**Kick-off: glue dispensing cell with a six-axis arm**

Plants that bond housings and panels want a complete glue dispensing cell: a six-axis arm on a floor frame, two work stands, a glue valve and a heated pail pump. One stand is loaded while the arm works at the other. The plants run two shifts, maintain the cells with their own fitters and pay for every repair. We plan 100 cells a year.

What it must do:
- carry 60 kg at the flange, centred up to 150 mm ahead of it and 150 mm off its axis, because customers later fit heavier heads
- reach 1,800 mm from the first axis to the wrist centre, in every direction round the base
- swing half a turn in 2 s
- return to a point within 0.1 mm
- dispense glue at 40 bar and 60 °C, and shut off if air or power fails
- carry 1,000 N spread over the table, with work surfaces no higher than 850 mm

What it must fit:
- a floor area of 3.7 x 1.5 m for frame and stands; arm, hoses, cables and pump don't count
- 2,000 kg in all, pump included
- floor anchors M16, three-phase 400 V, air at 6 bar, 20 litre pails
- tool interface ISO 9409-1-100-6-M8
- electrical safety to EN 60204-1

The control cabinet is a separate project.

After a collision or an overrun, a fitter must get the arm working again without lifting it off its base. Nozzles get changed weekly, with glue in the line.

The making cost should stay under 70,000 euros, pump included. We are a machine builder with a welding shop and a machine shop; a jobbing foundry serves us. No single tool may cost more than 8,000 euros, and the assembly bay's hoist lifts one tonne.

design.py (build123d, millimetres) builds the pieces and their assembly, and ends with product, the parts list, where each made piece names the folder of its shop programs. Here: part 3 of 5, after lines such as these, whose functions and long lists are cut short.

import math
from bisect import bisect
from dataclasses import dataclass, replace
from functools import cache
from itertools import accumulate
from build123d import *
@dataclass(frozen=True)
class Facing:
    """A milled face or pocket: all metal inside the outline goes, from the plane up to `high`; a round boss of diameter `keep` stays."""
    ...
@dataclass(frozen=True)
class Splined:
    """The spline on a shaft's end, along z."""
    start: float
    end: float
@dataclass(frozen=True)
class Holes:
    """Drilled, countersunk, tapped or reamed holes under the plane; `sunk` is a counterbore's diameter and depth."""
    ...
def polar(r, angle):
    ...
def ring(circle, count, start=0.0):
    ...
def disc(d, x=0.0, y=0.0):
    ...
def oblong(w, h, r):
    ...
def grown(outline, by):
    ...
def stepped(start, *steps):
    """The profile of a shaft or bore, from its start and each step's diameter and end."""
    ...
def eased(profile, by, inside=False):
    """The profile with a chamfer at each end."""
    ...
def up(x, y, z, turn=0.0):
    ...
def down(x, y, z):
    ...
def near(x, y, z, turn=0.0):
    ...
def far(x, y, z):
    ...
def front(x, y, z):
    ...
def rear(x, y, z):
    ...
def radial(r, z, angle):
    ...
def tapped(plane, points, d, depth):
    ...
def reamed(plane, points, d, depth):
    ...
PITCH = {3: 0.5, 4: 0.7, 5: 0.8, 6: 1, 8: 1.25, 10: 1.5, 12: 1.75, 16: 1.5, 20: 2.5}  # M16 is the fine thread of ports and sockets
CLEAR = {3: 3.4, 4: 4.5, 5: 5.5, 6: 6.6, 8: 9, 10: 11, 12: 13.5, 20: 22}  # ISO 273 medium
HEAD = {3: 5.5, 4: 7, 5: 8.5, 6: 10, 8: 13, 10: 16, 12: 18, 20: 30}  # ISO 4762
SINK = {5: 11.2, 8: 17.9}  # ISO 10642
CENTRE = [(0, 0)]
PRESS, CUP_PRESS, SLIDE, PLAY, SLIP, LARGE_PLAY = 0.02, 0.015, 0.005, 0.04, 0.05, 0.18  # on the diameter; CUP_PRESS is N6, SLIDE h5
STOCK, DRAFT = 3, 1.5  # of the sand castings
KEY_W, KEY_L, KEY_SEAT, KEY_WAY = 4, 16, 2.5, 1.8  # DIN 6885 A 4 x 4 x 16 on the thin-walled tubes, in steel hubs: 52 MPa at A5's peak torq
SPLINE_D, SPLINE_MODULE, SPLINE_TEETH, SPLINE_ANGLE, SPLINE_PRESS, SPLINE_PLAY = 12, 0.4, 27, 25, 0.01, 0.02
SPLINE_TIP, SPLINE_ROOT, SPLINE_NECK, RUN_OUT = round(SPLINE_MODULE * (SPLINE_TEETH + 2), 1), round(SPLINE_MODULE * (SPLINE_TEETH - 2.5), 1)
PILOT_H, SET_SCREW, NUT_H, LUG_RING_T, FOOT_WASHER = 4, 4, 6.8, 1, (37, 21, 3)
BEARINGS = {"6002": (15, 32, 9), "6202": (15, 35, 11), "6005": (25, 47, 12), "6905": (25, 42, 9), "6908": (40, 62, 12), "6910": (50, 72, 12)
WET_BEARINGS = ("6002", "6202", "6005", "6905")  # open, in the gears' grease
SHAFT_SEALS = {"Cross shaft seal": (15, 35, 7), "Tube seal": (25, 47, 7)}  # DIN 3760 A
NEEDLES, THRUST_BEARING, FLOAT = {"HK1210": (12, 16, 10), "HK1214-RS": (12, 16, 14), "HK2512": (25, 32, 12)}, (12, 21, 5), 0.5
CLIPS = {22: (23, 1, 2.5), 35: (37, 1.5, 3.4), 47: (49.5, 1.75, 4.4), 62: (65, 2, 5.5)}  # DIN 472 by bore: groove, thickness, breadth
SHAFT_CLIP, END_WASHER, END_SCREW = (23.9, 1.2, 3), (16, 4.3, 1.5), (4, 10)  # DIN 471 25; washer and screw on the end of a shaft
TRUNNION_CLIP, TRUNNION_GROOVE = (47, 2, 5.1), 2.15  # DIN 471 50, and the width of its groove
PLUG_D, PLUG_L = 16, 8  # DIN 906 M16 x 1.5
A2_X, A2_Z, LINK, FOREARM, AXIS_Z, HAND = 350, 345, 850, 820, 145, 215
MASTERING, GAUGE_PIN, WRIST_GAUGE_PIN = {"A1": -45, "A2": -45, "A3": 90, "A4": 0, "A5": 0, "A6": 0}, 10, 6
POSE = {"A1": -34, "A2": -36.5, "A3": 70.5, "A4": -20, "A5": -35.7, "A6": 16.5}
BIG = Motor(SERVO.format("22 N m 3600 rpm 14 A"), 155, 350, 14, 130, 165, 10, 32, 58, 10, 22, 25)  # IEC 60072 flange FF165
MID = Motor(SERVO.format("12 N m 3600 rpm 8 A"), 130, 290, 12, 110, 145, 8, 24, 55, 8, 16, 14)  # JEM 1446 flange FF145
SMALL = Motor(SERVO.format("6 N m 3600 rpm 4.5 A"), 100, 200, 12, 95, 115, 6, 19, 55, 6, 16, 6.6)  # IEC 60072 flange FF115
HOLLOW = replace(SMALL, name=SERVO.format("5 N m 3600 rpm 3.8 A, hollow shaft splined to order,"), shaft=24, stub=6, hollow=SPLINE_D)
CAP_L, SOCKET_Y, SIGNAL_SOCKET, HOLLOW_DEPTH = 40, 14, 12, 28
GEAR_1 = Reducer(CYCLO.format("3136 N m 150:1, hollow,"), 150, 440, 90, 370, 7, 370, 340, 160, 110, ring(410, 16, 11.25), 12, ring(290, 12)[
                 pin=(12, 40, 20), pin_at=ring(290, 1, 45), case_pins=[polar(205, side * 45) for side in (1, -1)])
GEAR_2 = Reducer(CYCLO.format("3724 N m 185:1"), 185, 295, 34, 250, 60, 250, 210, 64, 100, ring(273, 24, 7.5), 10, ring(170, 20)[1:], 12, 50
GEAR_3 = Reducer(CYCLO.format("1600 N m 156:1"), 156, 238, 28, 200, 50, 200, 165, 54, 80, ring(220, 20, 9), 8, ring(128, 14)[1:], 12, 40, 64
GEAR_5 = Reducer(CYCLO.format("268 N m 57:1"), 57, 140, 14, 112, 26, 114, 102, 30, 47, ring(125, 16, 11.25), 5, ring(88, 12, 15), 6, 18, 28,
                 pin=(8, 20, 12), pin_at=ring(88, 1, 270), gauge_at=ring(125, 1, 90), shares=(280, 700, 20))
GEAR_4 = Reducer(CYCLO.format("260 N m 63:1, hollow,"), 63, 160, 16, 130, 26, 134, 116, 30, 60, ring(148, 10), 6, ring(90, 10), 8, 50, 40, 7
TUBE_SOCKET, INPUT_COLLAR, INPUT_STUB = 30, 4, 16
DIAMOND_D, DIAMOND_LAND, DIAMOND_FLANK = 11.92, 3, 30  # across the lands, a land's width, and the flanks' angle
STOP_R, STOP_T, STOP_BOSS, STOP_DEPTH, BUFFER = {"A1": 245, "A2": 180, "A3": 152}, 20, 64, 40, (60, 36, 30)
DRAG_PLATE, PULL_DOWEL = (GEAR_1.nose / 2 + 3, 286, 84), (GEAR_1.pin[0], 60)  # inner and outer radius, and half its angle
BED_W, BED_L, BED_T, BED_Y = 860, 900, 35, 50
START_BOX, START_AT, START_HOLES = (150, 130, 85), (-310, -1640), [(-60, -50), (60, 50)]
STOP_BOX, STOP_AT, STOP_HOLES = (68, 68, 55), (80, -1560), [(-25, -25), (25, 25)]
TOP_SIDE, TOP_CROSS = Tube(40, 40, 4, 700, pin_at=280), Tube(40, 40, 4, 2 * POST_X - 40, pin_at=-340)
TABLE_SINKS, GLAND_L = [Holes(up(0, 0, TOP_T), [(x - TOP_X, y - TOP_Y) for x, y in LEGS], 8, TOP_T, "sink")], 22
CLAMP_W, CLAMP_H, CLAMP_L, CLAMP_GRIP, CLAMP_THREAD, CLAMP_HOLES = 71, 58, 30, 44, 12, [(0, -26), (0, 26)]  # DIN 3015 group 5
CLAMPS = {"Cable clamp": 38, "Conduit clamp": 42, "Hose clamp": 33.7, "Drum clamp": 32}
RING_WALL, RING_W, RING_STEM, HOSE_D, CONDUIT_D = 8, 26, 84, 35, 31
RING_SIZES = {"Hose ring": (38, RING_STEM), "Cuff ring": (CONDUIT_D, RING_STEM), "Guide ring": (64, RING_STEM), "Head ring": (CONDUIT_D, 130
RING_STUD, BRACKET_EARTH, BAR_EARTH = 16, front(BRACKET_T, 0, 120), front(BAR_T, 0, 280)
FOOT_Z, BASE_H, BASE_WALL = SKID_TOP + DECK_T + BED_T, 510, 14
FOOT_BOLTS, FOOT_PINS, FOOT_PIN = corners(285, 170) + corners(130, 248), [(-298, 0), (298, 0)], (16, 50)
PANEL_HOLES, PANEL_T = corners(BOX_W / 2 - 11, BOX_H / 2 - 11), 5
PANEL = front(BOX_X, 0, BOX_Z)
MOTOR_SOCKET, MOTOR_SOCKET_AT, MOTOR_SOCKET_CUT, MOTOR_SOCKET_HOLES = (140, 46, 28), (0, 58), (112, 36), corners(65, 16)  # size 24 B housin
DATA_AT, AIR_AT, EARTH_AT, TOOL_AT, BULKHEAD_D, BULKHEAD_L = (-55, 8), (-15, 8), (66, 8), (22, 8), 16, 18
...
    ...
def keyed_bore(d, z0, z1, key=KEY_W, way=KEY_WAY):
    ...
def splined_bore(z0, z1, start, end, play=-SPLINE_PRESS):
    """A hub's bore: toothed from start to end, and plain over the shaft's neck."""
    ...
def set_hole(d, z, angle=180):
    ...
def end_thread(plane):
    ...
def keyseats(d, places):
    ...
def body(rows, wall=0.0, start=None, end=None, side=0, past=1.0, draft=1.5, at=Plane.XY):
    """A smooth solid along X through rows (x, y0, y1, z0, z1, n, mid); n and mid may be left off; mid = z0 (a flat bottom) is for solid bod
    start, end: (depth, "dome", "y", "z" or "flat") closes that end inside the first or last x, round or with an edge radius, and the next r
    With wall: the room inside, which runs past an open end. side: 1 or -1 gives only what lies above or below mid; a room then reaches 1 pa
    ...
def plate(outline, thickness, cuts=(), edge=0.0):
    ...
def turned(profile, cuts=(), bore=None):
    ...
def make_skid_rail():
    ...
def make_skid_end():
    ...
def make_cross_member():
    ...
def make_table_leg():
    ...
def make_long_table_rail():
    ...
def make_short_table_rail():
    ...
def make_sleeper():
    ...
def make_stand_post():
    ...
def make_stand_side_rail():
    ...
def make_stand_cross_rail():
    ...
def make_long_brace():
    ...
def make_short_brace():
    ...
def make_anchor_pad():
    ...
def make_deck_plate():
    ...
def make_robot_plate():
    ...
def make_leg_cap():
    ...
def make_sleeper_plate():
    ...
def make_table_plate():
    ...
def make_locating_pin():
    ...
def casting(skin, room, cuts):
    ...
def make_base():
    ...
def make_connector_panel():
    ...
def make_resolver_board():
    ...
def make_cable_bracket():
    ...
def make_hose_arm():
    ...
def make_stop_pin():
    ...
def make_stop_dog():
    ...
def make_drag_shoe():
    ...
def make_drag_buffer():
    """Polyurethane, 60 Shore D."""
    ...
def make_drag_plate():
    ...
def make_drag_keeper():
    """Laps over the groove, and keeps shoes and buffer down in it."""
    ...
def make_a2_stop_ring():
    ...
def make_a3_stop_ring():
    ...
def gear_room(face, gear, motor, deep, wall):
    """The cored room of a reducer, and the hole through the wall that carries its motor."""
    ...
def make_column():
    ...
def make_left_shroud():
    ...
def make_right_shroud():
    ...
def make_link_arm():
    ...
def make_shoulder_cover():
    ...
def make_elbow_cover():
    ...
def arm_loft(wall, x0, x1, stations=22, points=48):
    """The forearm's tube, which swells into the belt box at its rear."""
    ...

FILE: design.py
@cache
def arm_skin():
    with BuildPart() as skin:
        add(arm_loft(0, ARM_REAR - STOCK, ARM_FRONT - 20))
        turn(solid([(100, -ARM_COLLAR_L - 28), (ARM_COLLAR_NECK - 1, -ARM_COLLAR_L - STOCK), (ARM_COLLAR_D, -ARM_COLLAR_L - STOCK), (ARM_COLLAR_D, STOCK)]), ARM_NOSE)
        add(body(FAIRING, draft=0))
        fillet(skin.edges(Select.NEW).sort_by(Axis.X)[1:], FAIRING_BLEND)
        pad(A3_MOTOR.offset(STOCK), oblong(MID.side + 8, MID.side + 8, 14), 30, -15, Mode.SUBTRACT)  # room for the A3 motor
        add(drafted(far(0, A3_MOTOR_Y + STOCK, 0), disc(BARREL_D), A3_MOTOR_Y - A3_FACE_Y + 2 * STOCK, 3))
        add(drafted(far(0, A3_MOTOR_Y + STOCK, 0), EAR, EAR_T + STOCK, 6))
        add(gauge_tab(A3_FACE, A3_GAUGE))
        pad(HATCH.offset(STOCK), HATCH_PAD, -18)
        for seat in RING_PADS:
            turn(solid([(RING_PAD_D + 12, -RING_PAD_H), (RING_PAD_D, STOCK)]), seat)
    return skin.part


@cache
def arm_room():
    with BuildPart() as room:
        add(arm_loft(ARM_WALL, ARM_REAR - STOCK, ARM_FRONT + STOCK))
        web = front(BULKHEAD_X - STOCK, 0, AXIS_Z)  # carries the drive tube's rear bearing
        cut(web, [(0, 0, BULKHEAD_BOSS / 2), (-130, -30, 40), (130, -30, 40)], BULKHEAD_T + STOCK)
        pad(web, disc(54), BULKHEAD_T + STOCK)
        add(body(FAIRING_ROOM, start=(FAIRING_BLEND, "flat")))
        for y, z in PLATE_HOLES:
            turn(solid([(24, -STOCK), (24, 26), (10, 32)]), front(ARM_REAR, y, AXIS_Z + z), Mode.SUBTRACT)
        for y, z in PLATE_PINS:
            turn(solid([(32, -STOCK), (32, 18), (18, 24)]), front(ARM_REAR, y + math.copysign(3, y), AXIS_Z + z - 2), Mode.SUBTRACT)
        for window in HATCH_WINDOWS:
            pad(HATCH.offset(STOCK), window, -28)
        pad(ARM_NOSE.offset(STOCK), disc(GEAR_4.spigot - 2 * STOCK), -GEAR_4.back - 1)
        add(gear_room(A3_FACE, GEAR_3, MID, A3_MOTOR_Y - A3_FACE_Y, A3_WALL))
    return room.part


def make_forearm():
    return casting(arm_skin(), arm_room(), ARM_CUTS)


def motor_plate_blank():
    return plate(ARM_BOX, PLATE_T, [Facing(Plane.XY, window, PLATE_T) for window in PULLEY_WINDOWS])


def make_motor_plate():
    with BuildPart() as part:
        add(motor_plate_blank())
        machine(MOTOR_PLATE_CUTS)
    return part.part


def make_belt_cover():
    return plate(*BELT_COVER)


def a4_tube_plan():
    return eased(A4_OUTSIDE, 0.5), keyseats(A4_TUBE[0], (A4_BELT_X, A4_KEY)), eased(A4_INSIDE, 0.5, True)


def a5_tube_plan():
    pins = [Holes(radial(A5_RELIEF / 2, z, 0), CENTRE, STEADY_PIN[0], A5_RELIEF / 2 - 6) for z in STEADY_PINS]
    return eased(A5_OUTSIDE, 0.5), keyseats(A5_TUBE[0], (A5_BELT_X, A5_KEY)) + pins, eased(A5_INSIDE, 0.5, True)


def a6_rod_plan():
    motor_end, gear_end = ROD_SPLINES
    profile = stepped(motor_end.start, (SPLINE_TIP, motor_end.end), (SPLINE_NECK, motor_end.end + RUN_OUT), (A6_ROD[0], gear_end.start - RUN_OUT), (SPLINE_NECK, gear_end.start), (SPLINE_TIP, gear_end.end))
    return eased(profile, 0.5), [*ROD_SPLINES, end_thread(up(0, 0, gear_end.end))]


def make_a4_tube():
    return turned(*a4_tube_plan())


def make_a5_tube():
    return turned(*a5_tube_plan())


def make_a6_rod():
    return turned(*a6_rod_plan())

# ================================================================ wrist
@cache
def wrist_skin():
    with BuildPart() as skin:
        lean = 2 * math.tan(math.radians(DRAFT))
        turn(solid([(HEAD_D + lean * A5_FACE_Y, A5_FACE_Y - STOCK), (HEAD_D, 0), (HEAD_D - lean * HEAD_Y, HEAD_Y - 8), (HEAD_D - 20, HEAD_Y), (TRUNNION_D + 2, HEAD_Y), (TRUNNION_D, TRUNNION_Y + STOCK)]), near(0, 0, 0))
        add(body(NECK_ROWS, at=far(0, 0, 0)))
        fillet(skin.edges(Select.NEW), 10)
        turn(solid([(ROOT_D, -STOCK), (ROOT_D, ROOT_L - 16), (70, ROOT_L + 10)]), front(WRIST_ROOT, 0, 0))
        x, top = WRIST_ROOT + ROOT_LUG_X + ROOT_LUG_T / 2, GEAR_4.d / 2 + 1  # the mastering lug
        lug = [(x + u, top - 20 + v, r) for u, v, r in oblong(ROOT_LUG_T, 40, 2)]
        add(drafted(far(0, 0, 0), lug, 9))
        add(drafted(near(0, 0, 0), flipped(lug), 9))
    return skin.part


@cache
def wrist_room():
    with BuildPart() as room:
        step = A5_FACE_Y + GEAR_5.back + 1
        turn(solid([(GEAR_5.spigot - 2 * STOCK, A5_FACE_Y - STOCK), (GEAR_5.spigot - 2 * STOCK, step), (CHAMBER_D + 6, step), (CHAMBER_D, step + 12), (CHAMBER_D, CHAMBER_Y - 4), (CHAMBER_D - 8, CHAMBER_Y)]), near(0, 0, 0))
        pad(WRIST_BACK.offset(STOCK), disc(32), WRIST_ROOT)
    return room.part


def make_wrist_body():
    return casting(wrist_skin(), wrist_room(), WRIST_CUTS)


@cache
def hand_skin():
    with BuildPart() as skin:
        pad(near(0, CHEEK_IN, 0), CHEEK, CHEEK_OUT + STOCK - CHEEK_IN)
        fillet(skin.faces().sort_by(Axis.Y)[0].edges(), 8)
        add(drafted(near(0, 0, 0), CROSS_BAR, POCKET_Y - 10, 6))
        add(drafted(far(0, 0, 0), CROSS_BAR, STOCK - DRIVE_Y))
        turn(NOSE, front(0, 0, 0))
    return skin.part


@cache
def hand_room():
    with BuildPart() as room:
        pad(front(NOSE_ROOM_X, 0, 0), NOSE_ROOM, A6_FACE_X - NOSE_ROOM_X)
        pad(A6_FACE.offset(STOCK), disc(GEAR_5.spigot - 2 * STOCK), -GEAR_5.back - 1)
        pad(near(0, POCKET_Y + STOCK, 0), grown(GEAR_POCKET, -STOCK), CHEEK_OUT - POCKET_Y)
        pad(near(0, CHEEK_IN, 0), disc(60), CHEEK_OUT - CHEEK_IN)
        pad(far(0, 0, 0), BAR_ROOM, STOCK - DRIVE_Y)
    return room.part


def make_swing_housing():
    return casting(hand_skin(), hand_room(), HAND_CUTS)


def make_drive_cheek():
    return plate(CHEEK, DRIVE_T, DRIVE_CHEEK_CUTS, CHEEK_EDGE)


def make_gear_cover():
    return plate(CHEEK, GEAR_COVER_T, GEAR_COVER_CUTS, CHEEK_EDGE)


def cross_shaft_threads():
    return [end_thread(down(0, 0, CROSS_SHAFT[0][1])), end_thread(up(0, 0, CROSS_SHAFT[-1][1]))]


def make_cross_shaft():
    return turned(eased(CROSS_SHAFT, 0.5), CROSS_SPLINES + cross_shaft_threads())


def half_tooth(module, teeth, r):
    """Half the angle that an involute tooth of 20 degrees takes up at radius r."""
    base = module * teeth / 2 * math.cos(math.radians(20))
    roll = lambda a: math.tan(a) - a
    return math.degrees((math.pi / 2 - BACKLASH / module) / teeth + roll(math.radians(20)) - roll(math.acos(base / max(r, base))))


def make_tool_flange():
    with BuildPart() as part:
        turn(solid(eased([(FLANGE_D, 0), (FLANGE_D, FLANGE_T)], 1)))
        turn(solid(eased(FLANGE_BORE, 0.5, True)), mode=Mode.SUBTRACT)
        machine(FLANGE_CUTS)
    return part.part


# ================================================================ dispensing head
def make_head_adapter():
    return turned(eased(ADAPTER, 1), ADAPTER_CUTS)


def make_head_plate():
    return plate(HEAD_PLATE, HEAD_PLATE_T, HEAD_PLATE_CUTS)


def make_valve_body():
    with BuildPart() as part:
        pad(Plane.XY, VALVE, -VALVE_H)
        machine(VALVE_CUTS)
    return part.part


def make_valve_gland():
    return turned(*GLAND)


def make_valve_spring():
    return make_ring(SPRING["outer"], SPRING["outer"] - 2 * SPRING["wire"], SPRING["fitted_length"])


def make_valve_seat():
    return turned(eased(VALVE_SEAT, 1.2), VALVE_SEAT_CUTS, VALVE_SEAT_BORE)


def make_valve_insulator():
    return plate(*INSULATOR)


def make_valve_needle():
    return turned(eased(NEEDLE, 0.8), NEEDLE_FLATS)


def make_nozzle():
    return turned(eased(NOZZLE, 1.2), NOZZLE_FLATS, NOZZLE_BORE)


# ================================================================ bought parts
def make_screw(d, length):
    with BuildPart() as part:
        turn(solid([(0.85 * d, -length), (d, 0.08 * d - length), (d, 0), (HEAD[d], 0), (HEAD[d], 0.9 * d), (HEAD[d] - 0.2 * d, d)]))
        with BuildSketch(Plane.XY.offset(d)):
            RegularPolygon(0.47 * d, 6)
        extrude(amount=-0.55 * d, mode=Mode.SUBTRACT)
    return part.part


def make_set_screw():
    with BuildPart() as part:
        turn(solid([(SET_SCREW - 1, -SET_SCREW), (SET_SCREW, 0.5 - SET_SCREW), (SET_SCREW, 0)]))
        with BuildSketch():
            RegularPolygon(1.15, 6)
        extrude(amount=-1.5, mode=Mode.SUBTRACT)
    return part.part


def make_countersunk_screw(d, length):
    with BuildPart() as part:
        turn(solid([(0.8 * d, -length), (d, 0.1 * d - length), (d, (d - SINK[d]) / 2), (SINK[d], 0)]))
        with BuildSketch():
            RegularPolygon(0.36 * d, 6)
        extrude(amount=-0.44 * d, mode=Mode.SUBTRACT)
    return part.part


def make_nut(flats=13, d=8, height=NUT_H, insert=0.0):
    with BuildPart() as part:
        with BuildSketch():
            RegularPolygon(flats / 2, 6, major_radius=False)
            Circle(d / 2, mode=Mode.SUBTRACT)
        extrude(amount=height)
        if insert:
            turn([(d, height), (0.94 * flats, height), (0.8 * flats, height + insert), (d, height + insert)])
    return part.part


def make_plug():
    """Its top lies on z = 0; the taper of its thread isn't drawn"""
    with BuildPart() as part:
        turn(solid(eased([(PLUG_D, -PLUG_L), (PLUG_D, 0)], 0.8)))
        with BuildSketch():
            RegularPolygon(4, 6, major_radius=False)
        extrude(amount=-5, mode=Mode.SUBTRACT)
    return part.part


def make_wrist_buffer():
    d, high, stud, length = WRIST_BUFFER
    with BuildPart() as part:
        turn(solid(stepped(-length, (stud, 0), (d, high - d / 2))))
        with Locations((0, 0, high - d / 2)):
            Sphere(d / 2, 0, 90, align=(Align.CENTER, Align.CENTER, Align.MIN))
    return part.part


def make_probe(thread, threaded, sheath, length, flats):
    """A screw-in heater or sensor; its hexagon stands on z = 0."""
    with BuildPart() as part:
        turn(solid(stepped(-length, (sheath, -threaded), (thread, 0))))
        with BuildSketch():
            RegularPolygon(flats / 2, 6, major_radius=False)
        extrude(amount=PROBE_HEAD)
    return part.part


def make_ring(outer, inner, height):
    with BuildPart() as part:
        turn(sleeve(outer, inner, 0, height))
    return part.part


def make_dowel(d, length):
    return turned(eased([(d + PRESS / 2, 0), (d + PRESS / 2, length)], 0.8))


def make_pull_dowel():
    d, length = PULL_DOWEL
    with BuildPart() as part:
        add(make_dowel(d, length))
        machine([tapped(up(0, 0, length), CENTRE, 6, 12)])
    return part.part


def make_flattened_dowel():
    """Relieved toward the round pin, so that the foot's hole spacing may stray."""
    d, length = FOOT_PIN
    with BuildPart() as part:
        add(make_dowel(d, length))
        for side in (1, -1):
            cut(up(side * (d / 2 + 3), 0, BED_T), oblong(d, 2 * d, 1), length)
    return part.part


def make_diamond_dowel(d, length, shank):
    """The round shank is pressed in; the head bears on two lands, which face along y."""
    run, rise = polar(d, 90 - DIAMOND_FLANK)
    land = Vector(DIAMOND_LAND / 2, math.sqrt(DIAMOND_D ** 2 - DIAMOND_LAND ** 2) / 2)
    with BuildPart() as part:
        turn(solid(eased(stepped(0, (d + PRESS / 2, shank), (DIAMOND_D, length)), 0.8)))
        with BuildSketch(Plane.XY.offset(shank)):
            Circle(d)
            x, y = land.X + land.Y * run / rise, land.Y + land.X * rise / run
            Polygon((x, 0), (0, y), (-x, 0), (0, -y), mode=Mode.SUBTRACT)
        extrude(amount=length - shank, mode=Mode.SUBTRACT)
    return part.part


def make_tube_plug():
    t = TOP_SIDE
    with BuildPart() as part:
        pad(Plane.XY, oblong(t.w, t.h, 1.5 * t.wall), t.wall)
        fillet(part.edges().group_by(Axis.Z)[-1], 2)
        pad(Plane.XY, oblong(t.w - 2 * t.wall + PLAY, t.h - 2 * t.wall + PLAY, t.wall), -14)
    return part.part


def make_key():
    with BuildPart() as part:
        with BuildSketch():
            SlotOverall(KEY_L, KEY_W)
        extrude(amount=KEY_W)
    return part.part


def raceway(bore, outer, width, play=0.0):
    """The inner ring's outside, with its groove drawn as a vee"""
    d, groove = bore + 0.32 * (outer - bore) + play, 0.1 * (outer - bore)
    return [(d, width / 2 + groove), (d - groove, width / 2), (d, width / 2 - groove)]


def make_inner_ring(bore, outer, width):
    race = raceway(bore, outer, width)
    with BuildPart() as part:
        turn([(race[0][0], 0), (bore, 0), (bore, width), (race[0][0], width), *race])
    return part.part


def make_outer_ring(bore, outer, width):
    """With its balls, cage and seals."""
    race, land = raceway(bore, outer, width, 0.1), outer - 0.3 * (outer - bore)
    with BuildPart() as part:
        turn([(race[0][0], 0.3), (land, 0.3), (land, 0), (outer, 0), (outer, width), (land, width), (land, width - 0.3), (race[0][0], width - 0.3), *race])
    return part.part


def make_circlip(groove, thick, breadth):
    with BuildPart() as part:
        with BuildSketch():
            Circle(groove / 2)
            Circle(groove / 2 - breadth, mode=Mode.SUBTRACT)
            Rectangle(2 * breadth, groove, align=(Align.CENTER, Align.MAX), mode=Mode.SUBTRACT)
        extrude(amount=thick)
    return part.part


def make_shaft_seal(shaft, bore, width):
    """The air side lies on z = 0; the lip is drawn as it sits on the shaft."""
    case = [(0.93, 0), (1, 0.1), (1, 0.9), (0.93, 1), (0.76, 1), (0.72, 0.95), (0.72, 0.28)]
    lip = [(0.3, 0.28), (0.25, 0.42), (0.3, 0.56), (0.3, 0.76), (0.36, 0.8), (0.36, 0.88), (0.3, 0.95), (0.23, 0.95), (0, 0.72), (0.2, 0.28), (0.22, 0)]
    with BuildPart() as part:
        turn([(shaft + a * (bore - shaft), b * width) for a, b in case] + [(shaft + 2 * a * width, b * width) for a, b in lip])
    return part.part


def motor_rooms(m):
    """Along a motor: where its winding, brake and resolver begin and end."""
    brake = CAP_L - m.length + 0.16 * m.length
    return (brake + 8, -m.flange - 14), (CAP_L - m.length + 4, brake), (8 - m.length, 26 - m.length)


def make_motor_case(m):
    """The flange's face lies on z = 0 and the shaft points to +z; two sockets stand out of the rear cap toward +x."""
    winding, brake, resolver = motor_rooms(m)
    with BuildPart() as part:
        for (z0, z1), less in (((winding[1], 0), 0), (winding, 4), ((CAP_L - m.length, winding[0]), 0)):  # end shields and stator pack
            with BuildSketch(Plane.XY.offset(z0)):
                Rectangle(m.side - less, m.side - less)
                Circle(0.66 * m.side - less, mode=Mode.INTERSECT)
            extrude(amount=z1 - z0)
        for angle in range(45, 360, 90):  # flutes behind the screws
            cut(up(0, 0, -m.flange), [(*polar(m.circle / 2, angle), HEAD[m.screw] / 2 + 3), (*polar(m.circle, angle), 0.45 * m.circle)], -m.length)
        turn(solid([(0.72 * m.side - 8, -m.length), (0.72 * m.side, 4 - m.length), (0.72 * m.side, CAP_L - m.length)]))
        turn(solid([(m.pilot - PLAY, 0), (m.pilot - PLAY, 2.5), (m.pilot - 1, 3)]))
        for side, d in ((1, m.socket), (-1, SIGNAL_SOCKET)):
            pad(front(0, side * SOCKET_Y, CAP_L / 2 - m.length), disc(d), m.side / 2)
        turn(solid([(0.5 * m.side, resolver[0] - 3), (0.5 * m.side, brake[0]), (0.8 * m.side, brake[0]), (0.8 * m.side, winding[1]), (m.shaft + 4.1, winding[1]), (m.shaft + 4.1, 3)]), mode=Mode.SUBTRACT)
        machine([Holes(Plane.XY, ring(m.circle, 4, 45), m.screw + 1, m.flange)])
    return part.part


def make_motor_stator(m):
    with BuildPart() as part:
        turn(sleeve(0.8 * m.side, 0.46 * m.side + 1, *motor_rooms(m)[0]))
    return part.part


def make_motor_brake(m):
    with BuildPart() as part:
        turn(sleeve(0.8 * m.side, 0.16 * m.side + 0.1, *motor_rooms(m)[1]))
    return part.part


def make_motor_resolver(m):
    with BuildPart() as part:
        turn(sleeve(0.5 * m.side, 0.16 * m.side + 0.6, *motor_rooms(m)[2]))
    return part.part


def make_motor_rotor(m):
    winding, brake, resolver = motor_rooms(m)
    with BuildPart() as part:
        turn(solid([(0.16 * m.side, resolver[0]), (0.16 * m.side, brake[1] + 0.2), (0.46 * m.side, brake[1] + 0.2), (0.46 * m.side, winding[1] - 0.2), (m.shaft + 4, winding[1] - 0.2), (m.shaft + 4, 3),
                    (m.shaft, 3), (m.shaft, m.stub - 1), (m.shaft - 2, m.stub)]))
        if m.hollow:
            splined_bore(m.stub - HOLLOW_DEPTH, m.stub, m.stub - HOLLOW_DEPTH, m.stub - RUN_OUT - 4, SPLINE_PLAY)
            turn(solid([(m.hollow, m.stub - 1.5), (m.hollow + 3, m.stub)]), mode=Mode.SUBTRACT)
        else:
            with Locations((0, 0, 14)):
                Box(m.shaft / 2 + 0.35 * m.key, m.key, m.stub - 17, align=(Align.MIN, Align.CENTER, Align.MIN))
    return part.part


def make_reducer_case(g):
    """The pin ring. Its flange lies on z = 0, and the output looks toward +z."""
    top, inside, play = g.high - max(4, g.high / 8), g.hub + 0.1, LARGE_PLAY if g.spigot > 150 else PLAY
    with BuildPart() as part:
        turn([(inside, -g.back), (g.spigot - 1, -g.back), (g.spigot - play, 0.5 - g.back), (g.spigot - play, 0), (g.d, 0), (g.d, g.flange - 1), (g.d - 2, g.flange), (g.nose, g.flange), (g.nose, top - 1),
              (g.nose - 2, top), (inside, top), (inside, 8), (inside - 6, 8), (inside - 6, 0), (inside, 0)])
        machine([Holes(up(0, 0, g.flange), g.case_holes, g.case_screw if g.grip else CLEAR[g.case_screw], g.flange)])
        if g.gauge_at:
            machine([Holes(up(0, 0, g.flange), g.gauge_at, CLEAR[WRIST_GAUGE_PIN], g.flange)])
        if g.case_pins:
            machine([reamed(up(0, 0, g.flange), g.case_pins, g.pin[0], g.pin[2])])
    return part.part


def input_bearing(g):
    return up(0, 0, g.high / 2 + (INPUT_COLLAR if g.offset else -2 * INPUT_COLLAR))


def make_reducer_carrier(g):
    """The output carrier, with its crankshafts and cycloid discs."""
    with BuildPart() as part:
        turn(solid([(g.hub, 1 - g.back), (g.hub, -0.1), (g.hub - 6, -0.1), (g.hub - 6, 8.1), (g.hub, 8.1), (g.hub, g.high), (g.pilot - PLAY, g.high), (g.pilot - PLAY, g.high + PILOT_H - 0.5), (g.pilot - 1, g.high + PILOT_H)]))
        if g.offset:
            cut(up(g.offset, 0, g.high / 2 - 0.1), disc(g.shaft + 0.1), g.high)
        else:
            cut(up(0, 0, -g.back), disc(g.shaft + 0.1), g.back + g.high / 2 + 0.1)
        cut(input_bearing(g).offset(-0.05), disc(g.shaft + INPUT_COLLAR + 0.1, g.offset), INPUT_COLLAR + 0.1)
        if g.bore:
            turn(solid([(g.bore, -g.back), (g.bore, g.high), (g.pilot - 6, g.high + PILOT_H)]), mode=Mode.SUBTRACT)
        if g.grip:
            machine([Holes(down(0, 0, -g.back), g.hub_holes, CLEAR[g.hub_screw], g.back + g.high, sunk=(HEAD[g.hub_screw] + 1.5, g.back + g.high - g.grip))])
        else:
            machine([Holes(up(0, 0, g.high), g.hub_holes, g.hub_screw, 2.25 * g.hub_screw)])
        if g.pin:
            machine([Holes(up(0, 0, g.high), g.pin_at, g.pin[0], g.pin[2])])
    return part.part


def make_reducer_input(g, motor=None):
    """The input gear shaft, with a keyed socket for its motor or drive tube, or a splined stub for a mitre gear."""
    with BuildPart() as part:
        if g.offset:
            top = g.high + TOWER_H
            turn(solid([(g.shaft, g.high / 2), (g.shaft, top - 8)]))
            keyed_bore(motor.shaft + PLAY, top - motor.stub - 1, top, motor.key, 0.4 * motor.key)
        else:
            turn(sleeve(g.shaft, g.bore, -g.reach, g.high / 2))
            if motor:
                keyed_bore(motor.shaft + PLAY, -g.reach, motor.stub - g.reach - 7, motor.key, 0.4 * motor.key)
            elif g.bore:
                keyed_bore(A4_TUBE[0] + PLAY, -g.reach, TUBE_SOCKET - g.reach)
            else:
                turn(solid(stepped(0, (SPLINE_NECK, RUN_OUT), (SPLINE_TIP, INPUT_STUB))), down(0, 0, -g.reach))
                machine([Splined(-g.reach - INPUT_STUB, -g.reach - RUN_OUT), end_thread(down(0, 0, -g.reach - INPUT_STUB))])
        turn(sleeve(g.shaft + INPUT_COLLAR, g.shaft - 2, 0, INPUT_COLLAR), input_bearing(g))
    return part.part


def mitre_cone(module, above, inward=0.0):
    """Diameter and height of a point so many modules above the pitch cone, on the back cone or so far along the face from it."""
    r, c = module * MITRE_TEETH / 2, math.sqrt(0.5)
    k = 1 - inward * c / r
    return 2 * k * (r + above * module * c), k * (r - above * module * c)


def make_mitre_gear(module, face, hub, back, bore):
    """A straight bevel gear of 45 degrees: the apex is the origin, and a tooth lies at +x."""
    r, c = module * MITRE_TEETH / 2, math.sqrt(0.5)
    cone = lambda h: mitre_cone(module, h / module)
    with BuildPart() as part:
        heel = mitre_cone(module, -2.5)
        turn(solid([mitre_cone(module, -1.5, face), mitre_cone(module, 1, face), mitre_cone(module, 1), heel, (hub, heel[1]), (hub, back)]))
        gap = []
        for side, h in [(side, side * h) for side in (1, -1) for h in sorted(side * module * v for v in (-1.25, -0.8, -0.3, 0.2, 0.7, 1.2))]:
            angle = 180 / MITRE_TEETH + side * (180 / MITRE_TEETH - half_tooth(module, MITRE_TEETH / c, r / c + h) / c)
            gap.append(Vector(*polar(cone(h)[0] / 2 / cone(h)[1], angle), 1))
        space = Solid.make_loft([Wire.make_polygon([p * (k * r) for p in gap]) for k in (0.5, 1.2)], ruled=True)
        with PolarLocations(0, MITRE_TEETH):
            add(space, mode=Mode.SUBTRACT)
        if bore == SPLINE_D:
            splined_bore(0, back, 0, back - RUN_OUT - 0.2)
        else:
            keyed_bore(bore + PLAY, 0, back)
            set_hole(hub, MITRE_SCREW)
        turn(solid([(bore, back - 0.5), (bore + 1, back)]), mode=Mode.SUBTRACT)
    return part.part


def make_pulley(bore, keyway=0):
    """HTD 5M, with one rim, at +z."""
    outer = PULLEY_TEETH * BELT_PITCH / math.pi - 2 * BELT_LAND
    with BuildPart() as part:
        with BuildSketch():
            Circle(outer / 2)
            with PolarLocations(outer / 2 - 0.5, PULLEY_TEETH):
                Circle(BELT_TOOTH + 0.15, mode=Mode.SUBTRACT)
        extrude(amount=PULLEY_W / 2, both=True)
        pad(up(0, 0, PULLEY_W / 2), disc(PULLEY_RIM), PULLEY_RIM_T)
        if keyway:
            keyed_bore(bore + PLAY, -PULLEY_W, PULLEY_W, keyway, keyway * KEY_WAY / KEY_W)
            set_hole(outer, 0, 90)
        else:
            toothed = PULLEY_W / 2 - RUN_OUT - 0.2  # it goes on either way round
            splined_bore(-PULLEY_W, PULLEY_W, -toothed, toothed + PULLEY_RIM_T)
    return part.part


def make_collar():
    with BuildPart() as part:
        turn(sleeve(COLLAR[0], A6_ROD[0] + PLAY, 0, COLLAR[1]))
        set_hole(COLLAR[0], COLLAR[1] / 2)
    return part.part


def make_tensioner_hub():
    return plate(disc(ROLLER_HUB), ROLLER_H, [Holes(up(0, -ROLLER_THROW, ROLLER_H), CENTRE, CLEAR[5], ROLLER_H)])


def make_belt(centres):
    r, step = PULLEY_TEETH * BELT_PITCH / (2 * math.pi), 360 / PULLEY_TEETH
    at = r - BELT_LAND - 0.4
    runs = [((k + 0.5) * BELT_PITCH - centres / 2, side * at) for k in range(centres // BELT_PITCH) for side in (1, -1)]
    ends = [Vector(side * centres / 2, 0) + polar(side * at, (k + 0.5) * step - 90) for k in range(PULLEY_TEETH // 2) for side in (1, -1)]
    with BuildPart() as part:
        with BuildSketch():
            SlotCenterToCenter(centres, 2 * (r + BELT_BACK))
            SlotCenterToCenter(centres, 2 * (r - BELT_LAND), mode=Mode.SUBTRACT)
            with Locations(*runs, *ends):
                Circle(BELT_TOOTH)
        extrude(amount=BELT_W / 2, both=True)
    return part.part


def make_clamp(bore, from_behind):
    """A block clamp. The bore runs along x, and it stands on z = 0."""
    top = up(0, 0, CLAMP_H)
    with BuildPart() as part:
        pad(front(-CLAMP_L / 2, 0, CLAMP_H / 2), oblong(CLAMP_W, CLAMP_H, 3), CLAMP_L)
        turn(solid(eased([(bore, -CLAMP_L / 2), (bore, CLAMP_L / 2)], 2, True)), front(0, 0, CLAMP_H / 2), Mode.SUBTRACT)
        if from_behind:
            machine([Holes(top, CLAMP_HOLES, 6, CLAMP_THREAD), Holes(top.offset(-CLAMP_THREAD), CLAMP_HOLES, CLEAR[6], CLAMP_H)])
        else:
            machine([Holes(top, CLAMP_HOLES, CLEAR[6], CLAMP_H, sunk=(11, CLAMP_H - CLAMP_GRIP))])
    return part.part


def make_hose_ring(bore, stem):
    with BuildPart() as part:
        turn(solid([(10, -RING_STUD), (10, 0), (14, 0), (14, stem - bore / 2 - 2)]))
        with BuildSketch():
            RegularPolygon(12, 6)
        extrude(amount=10)
        turn(sleeve(bore + 2 * RING_WALL, bore, -RING_W / 2, RING_W / 2), front(0, 0, stem), blend=3)
    return part.part


def make_motor_socket():
    with BuildPart() as part:
        pad(Plane.XY, oblong(*MOTOR_SOCKET[:2], 4), SOCKET_FLANGE)
        pad(Plane.XY, oblong(MOTOR_SOCKET_CUT[0] + 6, MOTOR_SOCKET[1] - 3, 4), MOTOR_SOCKET[2])
        pad(Plane.XY, oblong(MOTOR_SOCKET_CUT[0] - 1, MOTOR_SOCKET_CUT[1] - 1, 3), -SOCKET_BACK)
        machine([Holes(up(0, 0, SOCKET_FLANGE), MOTOR_SOCKET_HOLES, CLEAR[4], SOCKET_FLANGE)])
    return part.part


def make_earth_bar():
    """Wires go in from behind; the terminal screws face the panel's edge."""
    with BuildPart() as part:
        with Locations((0, -EARTH_BAR_W / 2, 0)):
            Box(EARTH_BAR_W, EARTH_BAR_W / 2 + TERMINALS[-1][1] + TERMINAL_D, EARTH_BAR_T, align=(Align.CENTER, Align.MIN, Align.MAX))
        for _, y in TERMINALS:
            pad(front(EARTH_BAR_W / 2, y, -EARTH_BAR_T / 2), disc(HEAD[3]), 3)
        machine([Holes(Plane.XY, CENTRE, CLEAR[8], EARTH_BAR_T), Holes(Plane.XY, TERMINALS, TERMINAL_D, EARTH_BAR_T)])
    return part.part


def make_bulkhead(d):
    """A panel socket or air union, screwed into the panel up to its collar."""
    with BuildPart() as part:
        turn([(d - 8, -SOCKET_BACK), (d, -SOCKET_BACK), (d, 0), (d + 6, 0), (d + 6, 5), (d, 5), (d, BULKHEAD_L), (d - 8, BULKHEAD_L)])
    return part.part


def button_box(size, holes, head):
    with BuildPart() as part:
        pad(Plane.XY, oblong(*size[:2], 6), size[2])
        fillet(part.edges().group_by(Axis.Z)[-1], 3)
        for x, profile in head:
            turn(solid(profile), up(x, 0, size[2]))
        pad(rear(-size[0] / 2, 0, size[2] / 2), disc(20), GLAND_L)
        machine([Holes(down(0, 0, 0), [(x, -y) for x, y in holes], 4, 10)])
    return part.part


def make_start_box():
    return button_box(START_BOX, START_HOLES, [(x, [(BUTTON_D, 0), (BUTTON_D, 8), (22, 8), (22, 10)]) for x in (-30, 30)])


def make_stop_box():
    return button_box(STOP_BOX, STOP_HOLES, [])


def make_stop_button():
    return turned([(BUTTON_D, 0), (BUTTON_D, 14), (40, 16), (40, 26), (30, 31)])


def make_air_cylinder():
    floor = PISTON[1][1] - SPARE_STROKE
    with BuildPart() as part:
        pad(Plane.XY, oblong(CYLINDER_W, CYLINDER_W, 5), CYLINDER_H)
        turn(solid([(PISTON[0][0] + 0.1, 0), (PISTON[0][0] + 0.1, floor), (PISTON[2][0] + 0.1, floor), (PISTON[2][0] + 0.1, PISTON[3][1] + STROKE)]), mode=Mode.SUBTRACT)
        for z in CYLINDER_PORTS:
            pad(near(0, CYLINDER_W / 2, z), disc(11), FITTING_L)
        machine([Holes(up(0, 0, CYLINDER_H), CYLINDER_HOLES, 5.1, CYLINDER_H)])
    return part.part


def make_piston():
    return turned(PISTON, [Holes(down(0, 0, PISTON[0][1]), CENTRE, 8, 14)])


def make_rod_seal():
    """The heel lies on z = 0, and the lips are drawn as they stand before fitting."""
    outer = ROD_SEAL[0]
    with BuildPart() as part:
        turn([(NEEDLE_D, 0), (outer, 0), (outer, 2), (outer + 0.6, 3.5), (outer + 0.6, 5), (outer - 2.4, 5), (outer - 4, 2.8), (NEEDLE_D + 2, 5), (NEEDLE_D - 1, 5), (NEEDLE_D - 1, 3.5), (NEEDLE_D, 2)])
    return part.part

def make_inlet_elbow():
    with BuildPart() as part:
        turn(solid([(16, -INLET_THREAD), (16, 0), (24, 0), (24, ELBOW_OUT + 12)]), front(0, 0, 0))
        turn(solid([(20, 0), (20, 18), (CUFF_D, 18), (CUFF_D, ELBOW_UP)]), up(ELBOW_OUT, 0, 0))
        pad(far(ELBOW_OUT, 0, CUFF_SOCKET[1]), disc(CUFF_SOCKET[0]), CUFF_SOCKET[2])
        cut(front(-INLET_THREAD, 0, 0), disc(10), INLET_THREAD + ELBOW_OUT + 2)
        cut(up(ELBOW_OUT, 0, -6), disc(11), ELBOW_UP + 6)
    return part.part


def make_valve_block():
    """Solenoid valve and air regulator in one block, with a gauge on top."""
    with BuildPart() as part:
        pad(front(0, 0, 0), oblong(*BLOCK[1:], 6), BLOCK[0])
        fillet(part.faces().sort_by(Axis.X)[-1].edges(), 4)
        turn(solid([(30, BLOCK[2] / 2), (30, BLOCK[2] / 2 + 16), (16, BLOCK[2] / 2 + 16), (16, GAUGE_AT[1] - 20)]), up(GAUGE_AT[0], 0, 0))
        turn(solid([(GAUGE_D - 8, -16), (GAUGE_D, -12), (GAUGE_D, 16), (GAUGE_D - 8, 16), (GAUGE_D - 8, 13)]), near(GAUGE_AT[0], 0, GAUGE_AT[1]))
        for y in BLOCK_INLETS:
            pad(up(BLOCK_INLET_X, y, BLOCK[2] / 2), disc(12), FITTING_L)
        for x in BLOCK_PORTS:
            pad(near(x, BLOCK[1] / 2, BLOCK_PORT_Z), disc(11), FITTING_L)
        machine([Holes(front(BLOCK[0], 0, -BLOCK_Z), BLOCK_HOLES, CLEAR[6], BLOCK[0], sunk=(11, BLOCK[0] - BLOCK_GRIP))])
    return part.part


def make_pump_ram():
    with BuildPart() as part:
        pad(Plane.XY, [(200, 480, 30), (-260, 480, 30), (-260, -290, 30), (200, -290, 30)], 15)
        for side in (1, -1):
            turn(solid([(90, 15), (90, RAM_H - 150), (40, RAM_H - 150), (40, RAM_H)]), up(0, side * RAM_Y, 0))
        pad(up(0, 0, RAM_H), [(0, -RAM_Y, 50), (0, RAM_Y, 50)], -40)
        pad(up(0, 0, RAM_H), [(0, -RAM_Y, 22), (*REGULATOR_AT, 22)], -25)
        pad(up(*CABINET_AT[:2], 15), oblong(60, 160, 6), CABINET_AT[2] - CABINET[2] / 2 - 15)
        turn(solid([(275, 15), (295, 385), (305, 385), (305, 395)]))  # the pail under its follower plate
        cut(up(0, 0, RAM_H), disc(80), -40)
        cut(up(*REGULATOR_AT, RAM_H), disc(30), -25)
    return part.part


def make_pump_motor():
    d, top = AIR_MOTOR
    with BuildPart() as part:
        turn(solid([(270, 395), (270, 430), (100, 450), (100, 660), (170, 670), (170, 800), (80, 810), (80, RAM_H), (d + 10, RAM_H), (d + 10, RAM_H + 25), (d - 25, RAM_H + 25), (d - 25, top - 45),
                    (d + 20, top - 45), (d + 20, top - 20), (d - 80, top)]))
        pad(far(0, 0, AIR_INLET_Z), disc(36), d / 2)
        for x, y in ring(d - 8, TIE_RODS):  # the air motor's tie rods
            pad(up(x, y, RAM_H + 25), disc(TIE_ROD_D), top - RAM_H - 70)
        for x, y in ring(150, 2):  # the rods that carry the pump under it
            pad(up(x, y, 800), disc(1.5 * TIE_ROD_D), RAM_H - 800)
        pad(front(0, 0, DRAIN_Z), disc(24), DRAIN_OUT)  # the drain: its pipe, ball valve, spout, and lever, drawn shut
        pad(front(90, 0, DRAIN_Z), oblong(45, 45, 6), 50)
        pad(down(DRAIN_OUT - 14, 0, DRAIN_Z), disc(20), 70)
        pad(up(115, 0, DRAIN_Z), disc(12), 36)
        pad(up(115, 0, DRAIN_Z + 34), [(0, 0, 9), (0, -100, 7)], 6)
    return part.part


def make_pump_regulator():
    return turned([(50, -260), (95, -250), (95, -190), (45, -180), (45, -140), (90, -130), (90, -40), (30, -25), (30, 0), (80, 0), (80, 70), (35, 85), (35, REGULATOR_H)])


def make_dump_valve():
    with BuildPart() as part:
        pad(front(0, 0, 0), oblong(*DUMP_VALVE[1:], 4), DUMP_VALVE[0])
        pad(down(DUMP_VALVE[0] / 2, 0, 0), disc(12), DUMP_VALVE[2] / 2 + FITTING_L)
    return part.part


def make_pump_cabinet():
    door = rear(-CABINET[0] / 2, 0, 0)
    with BuildPart() as part:
        Box(*CABINET)
        fillet(part.edges(), 5)
        with BuildSketch(door.offset(-DOOR_T)):  # the seam behind the door
            Rectangle(*CABINET[1:])
            Rectangle(CABINET[1] - 12, CABINET[2] - 12, mode=Mode.SUBTRACT)
        extrude(amount=-3, mode=Mode.SUBTRACT)
        pad(door, disc(26, *DOOR_LOCK), 5)
    return part.part


def make_temperature_controller():
    with BuildPart() as part:
        pad(Plane.XY, oblong(CONTROLLER, CONTROLLER, 3), 10)
        cut(up(0, 10, 10), oblong(CONTROLLER - 14, 36, 2), -1)
    return part.part


def make_cabinet_button():
    return turned([(BUTTON_D, 0), (BUTTON_D, 10), (22, 10), (22, 14)])


# ================================================================ frames
def roll(angle):
    return Rot(0, 0, angle)


BASE = Pos(0, 0, FOOT_Z)
COLUMN = Pos(0, 0, COLUMN_Z) * Rot(0, 0, 180 + POSE["A1"])
UPPER = COLUMN * Pos(A2_X, 0, A2_Z) * Rot(0, POSE["A2"], 0)
LINK_ARM = UPPER * far(0, LINK_Y, 0).location
ARM = UPPER * Pos(LINK, 0, 0) * Rot(0, POSE["A3"], 0)
WRIST = ARM * Pos(FOREARM, 0, AXIS_Z) * Rot(POSE["A4"], 0, 0)
SWING = WRIST * Rot(0, POSE["A5"], 0)
TOOL = SWING * Pos(HAND, 0, 0) * Rot(POSE["A6"], 0, 0)
VALVE_TOP = TOOL * Pos(VALVE_X, 0, VALVE_Z)
PANEL_FACE = BASE * PANEL.offset(PANEL_T).location
PUMP = Pos(*PUMP_AT, 0)
FLOOR = Location()


def point(frame, x=0.0, y=0.0, z=0.0):
    return [round(v, 4) for v in (frame * Pos(x, y, z)).position]


def way(frame, x=0.0, y=0.0, z=1.0):
    return [round(v, 7) for v in (frame * Pos(x, y, z)).position - frame.position]


def on(frame, plane):
    return frame * plane.location


# ================================================================ parts list
STEEL, STRONG_STEEL, ALU, IRON, CAST_ALU = "mild steel S235", "structural steel S355", "aluminium 6061-T6", "ductile iron", "aluminium A356"  # the forearm's casting is heat-treated to T6
BLUE, ORANGE, BLACK, GREY = "#1d4f86 paint", "#d9741c paint", "#1c1c1e paint", "#9c9a94 paint"
MADE = {
    "Anchor pad": (make_anchor_pad, STEEL, BLUE), "Skid rail": (make_skid_rail, STEEL, BLUE), "Skid end": (make_skid_end, STEEL, BLUE), "Cross member": (make_cross_member, STEEL, BLUE),
    "Deck plate": (make_deck_plate, STEEL, BLUE), "Robot plate": (make_robot_plate, STEEL, BLUE), "Table leg": (make_table_leg, STEEL, BLUE), "Leg cap": (make_leg_cap, STEEL, BLUE),
    "Long table rail": (make_long_table_rail, STEEL, BLUE), "Short table rail": (make_short_table_rail, STEEL, BLUE), "Table plate": (make_table_plate, STEEL, GREY),
    "Sleeper": (make_sleeper, STEEL, BLUE), "Sleeper plate": (make_sleeper_plate, STEEL, BLUE), "Stand post": (make_stand_post, STEEL, BLUE),
    "Long brace": (make_long_brace, STEEL, BLUE), "Short brace": (make_short_brace, STEEL, BLUE), "Stand side rail": (make_stand_side_rail, STEEL, BLUE),
    "Stand cross rail": (make_stand_cross_rail, STEEL, BLUE), "Locating pin": (make_locating_pin, "steel C45", "zinc steel"),
    "Base": (make_base, IRON, BLACK), "Connector panel": (make_connector_panel, STEEL, BLACK), "Resolver board": (make_resolver_board, "FR4", "green plastic"),
    "Cable bracket": (make_cable_bracket, STEEL, BLACK), "Hose arm": (make_hose_arm, STRONG_STEEL, BLACK),
    "Stop pin": (make_stop_pin, "steel C45", "blackened steel"), "Stop dog": (make_stop_dog, "steel C45", "blackened steel"), "Drag plate": (make_drag_plate, STRONG_STEEL, "blackened steel"),
    "Drag shoe": (make_drag_shoe, "steel C45", "blackened steel"), "Drag buffer": (make_drag_buffer, "TPU", "black rubber"), "Drag keeper": (make_drag_keeper, STEEL, "blackened steel"),
    "A2 stop ring": (make_a2_stop_ring, STRONG_STEEL, "blackened steel"), "A3 stop ring": (make_a3_stop_ring, STRONG_STEEL, "blackened steel"),
    "Column": (make_column, IRON, ORANGE), "Left shroud": (make_left_shroud, CAST_ALU, BLACK), "Right shroud": (make_right_shroud, CAST_ALU, BLACK),
    "Link arm": (make_link_arm, IRON, ORANGE), "Shoulder cover": (make_shoulder_cover, ALU, ORANGE), "Elbow cover": (make_elbow_cover, ALU, ORANGE),
    "Forearm": (make_forearm, CAST_ALU, ORANGE), "Motor plate": (make_motor_plate, ALU, ORANGE), "Belt cover": (make_belt_cover, ALU, ORANGE),
    "A4 tube": (make_a4_tube, "alloy steel 42CrMo4", "ground steel"), "A5 tube": (make_a5_tube, "steel C45", "ground steel"), "A6 rod": (make_a6_rod, "steel C45", "ground steel"),
    "Wrist body": (make_wrist_body, IRON, ORANGE), "Swing housing": (make_swing_housing, CAST_ALU, ORANGE),
    "Drive cheek": (make_drive_cheek, "aluminium 7075-T6", ORANGE), "Gear cover": (make_gear_cover, ALU, ORANGE),
    "Cross shaft": (make_cross_shaft, "alloy steel 42CrMo4", "steel"),
    "Tool flange": (make_tool_flange, "steel C45", "zinc steel"), "Head adapter": (make_head_adapter, ALU, BLACK),
    "Head plate": (make_head_plate, ALU, BLACK), "Valve body": (make_valve_body, ALU, "anodised aluminium"),
    "Valve needle": (make_valve_needle, "stainless steel 420", "stainless steel"), "Nozzle": (make_nozzle, "steel C45", "blackened steel"), "Valve gland": (make_valve_gland, "phosphor bronze", "bronze"),
    "Valve seat": (make_valve_seat, "stainless steel 420", "stainless steel"), "Valve spring": (make_valve_spring, "spring steel", "spring steel"),
    "Valve insulator": (make_valve_insulator, "phenolic laminate", "brown plastic"),
}
pieces = {name: {"folder": make.__name__[5:], "material": material, "finish": finish} for name, (make, material, finish) in MADE.items()}
makers = {name: (make,) for name, (make, _, _) in MADE.items()}
places, bodies, joins = {}, {"ground": []}, []


def buy(name, what, material, finish, grams, *maker, **more):
    pieces[name] = {"bought": what, "material": material, "finish": finish, "grams": round(grams, 1), **more}
    makers[name] = maker


def standard(name, what, *maker):
    pieces[name], makers[name] = {"bought": what}, maker


def threads(points, d, z0, z1, male=False):
    return [{"male": male, "d": d, "pitch": PITCH[d], "from": [x, y, z0], "to": [x, y, z1]} for x, y in points]


def set_thread(bore, d, z, angle=180):
    return [{"male": False, "d": SET_SCREW, "pitch": PITCH[SET_SCREW], "from": point(radial(d / 2, z, angle).location), "to": point(radial(bore / 2, z, angle).location)}]


pieces["Nozzle"]["threads"] = threads(CENTRE, 16, PORT_STUD[-2][1], NOZZLE_THREAD, True)
pieces["Valve seat"]["threads"] = pieces["Nozzle"]["threads"] + threads(CENTRE, 16, -SEAT_L, NOZZLE_THREAD + 1 - SEAT_L)
pieces["Valve body"]["threads"] = threads(CENTRE, 16, -VALVE_H, NOZZLE_THREAD + 2 - VALVE_H)
MOTORS = {"Main motor": BIG, "Elbow motor": MID, "Wrist motor": SMALL, "Flange motor": HOLLOW}
for label, m in MOTORS.items():
    buy(f"{label} case", m.name, "aluminium", BLACK, 240 * m.kg, make_motor_case, m)
    buy(f"{label} stator", m.name, "electrical steel and copper", "copper", 420 * m.kg, make_motor_stator, m)
    buy(f"{label} brake", m.name, "steel", "blackened steel", 110 * m.kg, make_motor_brake, m)
    buy(f"{label} resolver", m.name, "electrical steel and copper", "brass", 20 * m.kg, make_motor_resolver, m)
    buy(f"{label} rotor", m.name, "steel", "steel", 210 * m.kg, make_motor_rotor, m)
REDUCERS = {"A1 reducer": (GEAR_1, BIG), "A2 reducer": (GEAR_2, BIG), "A3 reducer": (GEAR_3, MID), "A4 reducer": (GEAR_4, None), "Wrist reducer": (GEAR_5, None)}
for label, (g, m) in REDUCERS.items():
    buy(f"{label} case", g.name, "steel", "blackened steel" if m else ORANGE, g.shares[0] * g.kg, make_reducer_case, g, threads=threads(g.case_holes, g.case_screw, 0, g.flange) if g.grip else [])
    buy(f"{label} carrier", g.name, "steel", "ground steel", g.shares[1] * g.kg, make_reducer_carrier, g, threads=[] if g.grip else threads(g.hub_holes, g.hub_screw, g.high, g.high - 2.25 * g.hub_screw))
    buy(f"{label} input", g.name, "steel", "ground steel", g.shares[2] * g.kg, make_reducer_input, g, m)
pieces["Wrist reducer input"]["threads"] = threads(CENTRE, END_SCREW[0], -GEAR_5.reach - INPUT_STUB, END_SCREW[1] - GEAR_5.reach - INPUT_STUB)
for label, size in BEARINGS.items():
    kind = "open deep groove ball bearing {}" if label in WET_BEARINGS else "sealed deep groove ball bearing {}-2RS"
    what, grams = (kind + " C3, {} x {} x {}").format(label, *size), 0.0043 * (size[1] ** 2 - size[0] ** 2) * size[2]
    buy(f"Bearing {label} outer ring", what, "bearing steel", "ground steel", 0.7 * grams, make_outer_ring, *size)
    buy(f"Bearing {label} inner ring", what, "bearing steel", "ground steel", 0.3 * grams, make_inner_ring, *size)
for label, (bore, outer, width) in NEEDLES.items():
    buy(f"Needle bearing {label}", f"drawn cup needle bearing {label}, {bore} x {outer} x {width}", "bearing steel", "bright steel", 0.0042 * (outer ** 2 - bore ** 2) * width, make_ring, outer, bore + 0.06, width)
for label, size in SHAFT_SEALS.items():
    buy(label, "rotary shaft seal {} x {} x {}, type A, FKM".format(*size), "rubber FKM", "brown rubber", 0.0015 * (size[1] ** 2 - size[0] ** 2) * size[2], make_shaft_seal, *size)
THRUST_UNIT = "thrust ball bearing F12-21M, {} x {} x {}".format(*THRUST_BEARING)
buy("Thrust bearing seat ring", THRUST_UNIT, "bearing steel", "ground steel", 2, make_ring, THRUST_BEARING[1], THRUST_BEARING[0] + 0.2, THRUST_RING)
buy("Thrust bearing shaft ring", THRUST_UNIT, "bearing steel", "ground steel", 4, make_ring, THRUST_BEARING[1] - 0.2, THRUST_BEARING[0] + PLAY, THRUST_BEARING[2] - THRUST_RING)  # with its balls
# The mitre gears dip in fluid grease, and run at 7.6 m/s (A5) and 6 m/s (A6) at most. Their ground zerol teeth are drawn straight
SPLINED_HUB = f"an involute spline {SPLINE_D} x {SPLINE_MODULE} x {SPLINE_TEETH}, {SPLINE_ANGLE} deg"
for label, size, bore, grams in (("Large mitre pinion", BIG_PINION, A5_TUBE[0], 243), ("Large mitre wheel", BIG_MITRE, SPLINE_D, 260), ("Small mitre gear", SMALL_MITRE, SPLINE_D, 55)):
    keyed = bore != SPLINE_D
    buy(label, f"ground mitre gear, module {size[0]}, {MITRE_TEETH} teeth, hardened, finished to order with " + (f"bore {bore} and a 4 JS9 keyway" if keyed else SPLINED_HUB), "steel", "steel", grams,
        make_mitre_gear, *size, bore, threads=set_thread(bore, size[2], MITRE_SCREW) * keyed)
PULLEY = f"steel timing pulley HTD 5M, {PULLEY_TEETH} teeth, 15 mm belt, finished to order with "
for label, bore, keyway in (("Motor pulley", SMALL.shaft, SMALL.key), ("A4 pulley", A4_TUBE[0], KEY_W), ("A5 pulley", A5_TUBE[0], KEY_W)):
    buy(label, f"{PULLEY}bore {bore} and a {keyway} JS9 keyway", "steel", "blackened steel", 460 - 0.123 * bore ** 2, make_pulley, bore, keyway, threads=set_thread(bore, PULLEY_ROOT, 0, 90))
buy("Wrist pulley", PULLEY + SPLINED_HUB, "steel", "blackened steel", 445, make_pulley, SPLINE_D)
for label, centres in (("Toothed belt", BELT_C), ("Wrist belt", CROSS_C)):
    buy(label, f"HTD {2 * centres + PULLEY_TEETH * BELT_PITCH}-5M-{BELT_W} toothed belt", "rubber", "black rubber", 25, make_belt, centres)
buy("Key", f"parallel key DIN6885 A {KEY_W} x {KEY_W} x {KEY_L}, steel C45", "steel", "steel", 1.9, make_key)
for bore, (groove, thick, breadth) in CLIPS.items():
    buy(f"Circlip {bore}", f"bore circlip DIN 472 {bore} x {thick}", "spring steel", "blackened spring steel", 0.018 * bore * thick * breadth, make_circlip, groove, thick, breadth, flexible=True)
buy("Shaft circlip", "shaft circlip DIN 471 25 x 1.2", "spring steel", "blackened spring steel", 1.9, make_circlip, SHAFT_CLIP[0] + 2 * SHAFT_CLIP[2], *SHAFT_CLIP[1:], flexible=True)
buy("Trunnion circlip", "shaft circlip DIN 471 50 x 2", "spring steel", "blackened spring steel", 9.8, make_circlip, TRUNNION_CLIP[0] + 2 * TRUNNION_CLIP[2], *TRUNNION_CLIP[1:], flexible=True)
buy("End washer", "shaft end washer 4.3 x 16 x 1.5", "steel", "zinc steel", 2.2, make_ring, *END_WASHER)
buy("Grease plug", "socket pipe plug DIN 906 M16 x 1.5", "steel", "blackened steel", 10, make_plug, threads=threads(CENTRE, PLUG_D, 0, -PLUG_L, True))
buy("Buffer", "polyurethane buffer sleeve 60 x 36 x 30, 90 Shore A", "TPU", "black rubber", 65, make_ring, *BUFFER)
buy("Wrist buffer", "domed polyurethane buffer 20 x 20 with an M6 stud", "TPU", "black rubber", 11, make_wrist_buffer, threads=threads(CENTRE, WRIST_BUFFER[2], 0, -WRIST_BUFFER[3], True))
buy("Steady bush", "sintered bronze bush 12 x 14 x 15, sized to float in a 14 mm tube", "sintered bronze", "bronze", 4, make_ring, A5_TUBE[1] - LARGE_PLAY, A6_ROD[0] + 2 * PLAY, STEADY_L)
buy("Thrust washer", "bronze thrust washer 12 x 22 x 1", "phosphor bronze", "bronze", 2, make_ring, COLLAR[0], A6_ROD[0] + 0.2, THRUST_T)
buy("Shaft collar", "shaft collar 12 x 22 x 8, tapped for a set screw", "steel", "blackened steel", 16, make_collar, threads=set_thread(A6_ROD[0], COLLAR[0], COLLAR[1] / 2))
ROLLER_UNIT = "belt tension roller 24 x 17 on an eccentric hub, 5 mm throw, for M5"
buy("Tensioner hub", ROLLER_UNIT, "steel", "steel", 28, make_tensioner_hub)
buy("Tensioner roller", ROLLER_UNIT, "steel", "ground steel", 22, make_ring, ROLLER_D, ROLLER_HUB + PLAY, ROLLER_W)
buy("Foot dowel", "hardened dowel pin ISO 8734 16 m6 x 50", "steel", "ground steel", 79, make_dowel, *FOOT_PIN)
buy("Flattened dowel", "hardened locating pin 16 m6 x 50 with a flattened head", "steel", "ground steel", 68, make_flattened_dowel)
buy("Pull dowel", "hardened dowel pin with inside thread ISO 8735 {} m6 x {}".format(*PULL_DOWEL), "steel", "ground steel", 50, make_pull_dowel)
buy("Tube plug", "ribbed end plug for tube 40 x 40 x 4", "LDPE", "black plastic", 10, make_tube_plug)  # without its ribs
buy("Hub dowel", "hardened locating pin {} m6 x {} with a diamond head of {}".format(*GEAR_1.pin[:2], DIAMOND_D), "steel", "ground steel", 29, make_diamond_dowel, *GEAR_1.pin)
for label, size in (("Dowel", CHEEK_PIN), ("Head dowel", HEAD_PIN[:2])):
    buy(label, "hardened dowel pin ISO 8734 {} m6 x {}".format(*size), "steel", "ground steel", 0.0062 * size[0] ** 2 * size[1], make_dowel, *size)
buy("Bush pin", "coiled spring pin ISO 8750 {} x {}".format(*STEADY_PIN), "spring steel", "blackened spring steel", 0.25, make_dowel, STEADY_PIN[0] + 0.15, STEADY_PIN[1])
# clamps and rings open to take their cables; each is drawn shut, as one piece, and goes on before the harness
for name, bore in CLAMPS.items():
    behind = name != "Drum clamp"
    buy(name, f"two-part block clamp DIN 3015 for {bore} mm" + ", with a threaded plate" * behind, "PA6", "black plastic", 80 + 70 * behind, make_clamp, bore, behind,
        threads=threads(CLAMP_HOLES, 6, CLAMP_H - CLAMP_THREAD, CLAMP_H) * behind)
for name, (bore, stem) in RING_SIZES.items():
    buy(name, f"hinged hose ring {bore} mm on an M10 stem of {stem} mm, with lock nut", "steel", "blackened steel", 4 * bore + stem, make_hose_ring, bore, stem, threads=threads(CENTRE, 10, 0, -RING_STUD, True))
buy("Motor socket", "modular heavy-duty EMC panel socket size 24 B, 690 V: 12 crimp contacts of 40 A, 33 of 16 A, a first-make PE contact and screen clamps", "aluminium", GREY, 420, make_motor_socket)
for label, what in (("Data socket", "M12 panel socket, 4 pins, M16 thread"), ("Air union", "push-in bulkhead union for 6 mm hose, M16 thread")):
    buy(label, what, "brass", "nickel", 30, make_bulkhead, BULKHEAD_D, threads=threads(CENTRE, BULKHEAD_D, 0, -SOCKET_BACK, True))
buy("Earth stud", "brass earth stud M8 x 55", "brass", "brass", 21, turned, eased([(8, -30), (8, 25)], 0.8), threads=threads(CENTRE, 8, 25, -30, True))
buy("Earth bar", "brass earth bar with ten screw terminals for 6 mm2 and an M8 eye", "brass", "brass", 70, make_earth_bar)
buy("Start box", "push-button station with M4 inserts, start and reset, 2 NO, 24 V", "ABS", "white plastic", 600, make_start_box, threads=threads(START_HOLES, 4, 0, 10))
buy("Emergency stop", "mushroom stop button in a box with M4 inserts, latching, 2 NC, 24 V", "PC", "yellow plastic", 190, make_stop_box, threads=threads(STOP_HOLES, 4, 0, 10))
buy("Stop button", pieces["Emergency stop"]["bought"], "PC", "red plastic", 30, make_stop_button)
CYLINDER = "compact air cylinder 40 x 10, inside thread M8, with two push-in fittings"
buy("Air cylinder", CYLINDER, "aluminium", "aluminium", 400, make_air_cylinder)
buy("Piston", CYLINDER, "steel", "steel", 85, make_piston, threads=threads(CENTRE, 8, ROD_END, ROD_END + 14))
buy("Needle seal", "hydraulic rod seal 6 x 14 x 5, polyurethane u-cup, 400 bar", "TPU", "blue rubber", 1, make_rod_seal)
buy("Port ring", "flat sealing ring DIN 7603 16 x 22 x 1.5, copper, for M16", "copper", "copper", 2.3, make_ring, *PORT_RING)
for label, what, probe, grams in (("Valve heater", "screw-in cartridge heater 24 V 60 W with thermal fuse, M12", HEATER, 45), ("Valve sensor", "screw-in Pt100 temperature sensor, M6", SENSOR, 8)):
    buy(label, what, "stainless steel", "stainless steel", grams, make_probe, *probe, threads=threads(CENTRE, probe[0], 0, -probe[1], True))
buy("Inlet elbow", "swivel elbow M16 x 1.5 of a DN10 glue hose, with its cuff and an M12 socket", "steel", "zinc steel", 290, make_inlet_elbow, threads=[{"male": True, "d": 16, "pitch": PITCH[16], "from": [0, 0, 0], "to": [-INLET_THREAD, 0, 0]}])
buy("Solenoid block", "5/2 solenoid valve 24 V 3 W, spring return, with air regulator and 80 mm gauge", "aluminium", BLACK, 1300, make_valve_block)
PAIL_PUMP = "heated 20 litre pail pump with air ram, regulator, 24 V dump valve, glue drain valve and four-zone control box"
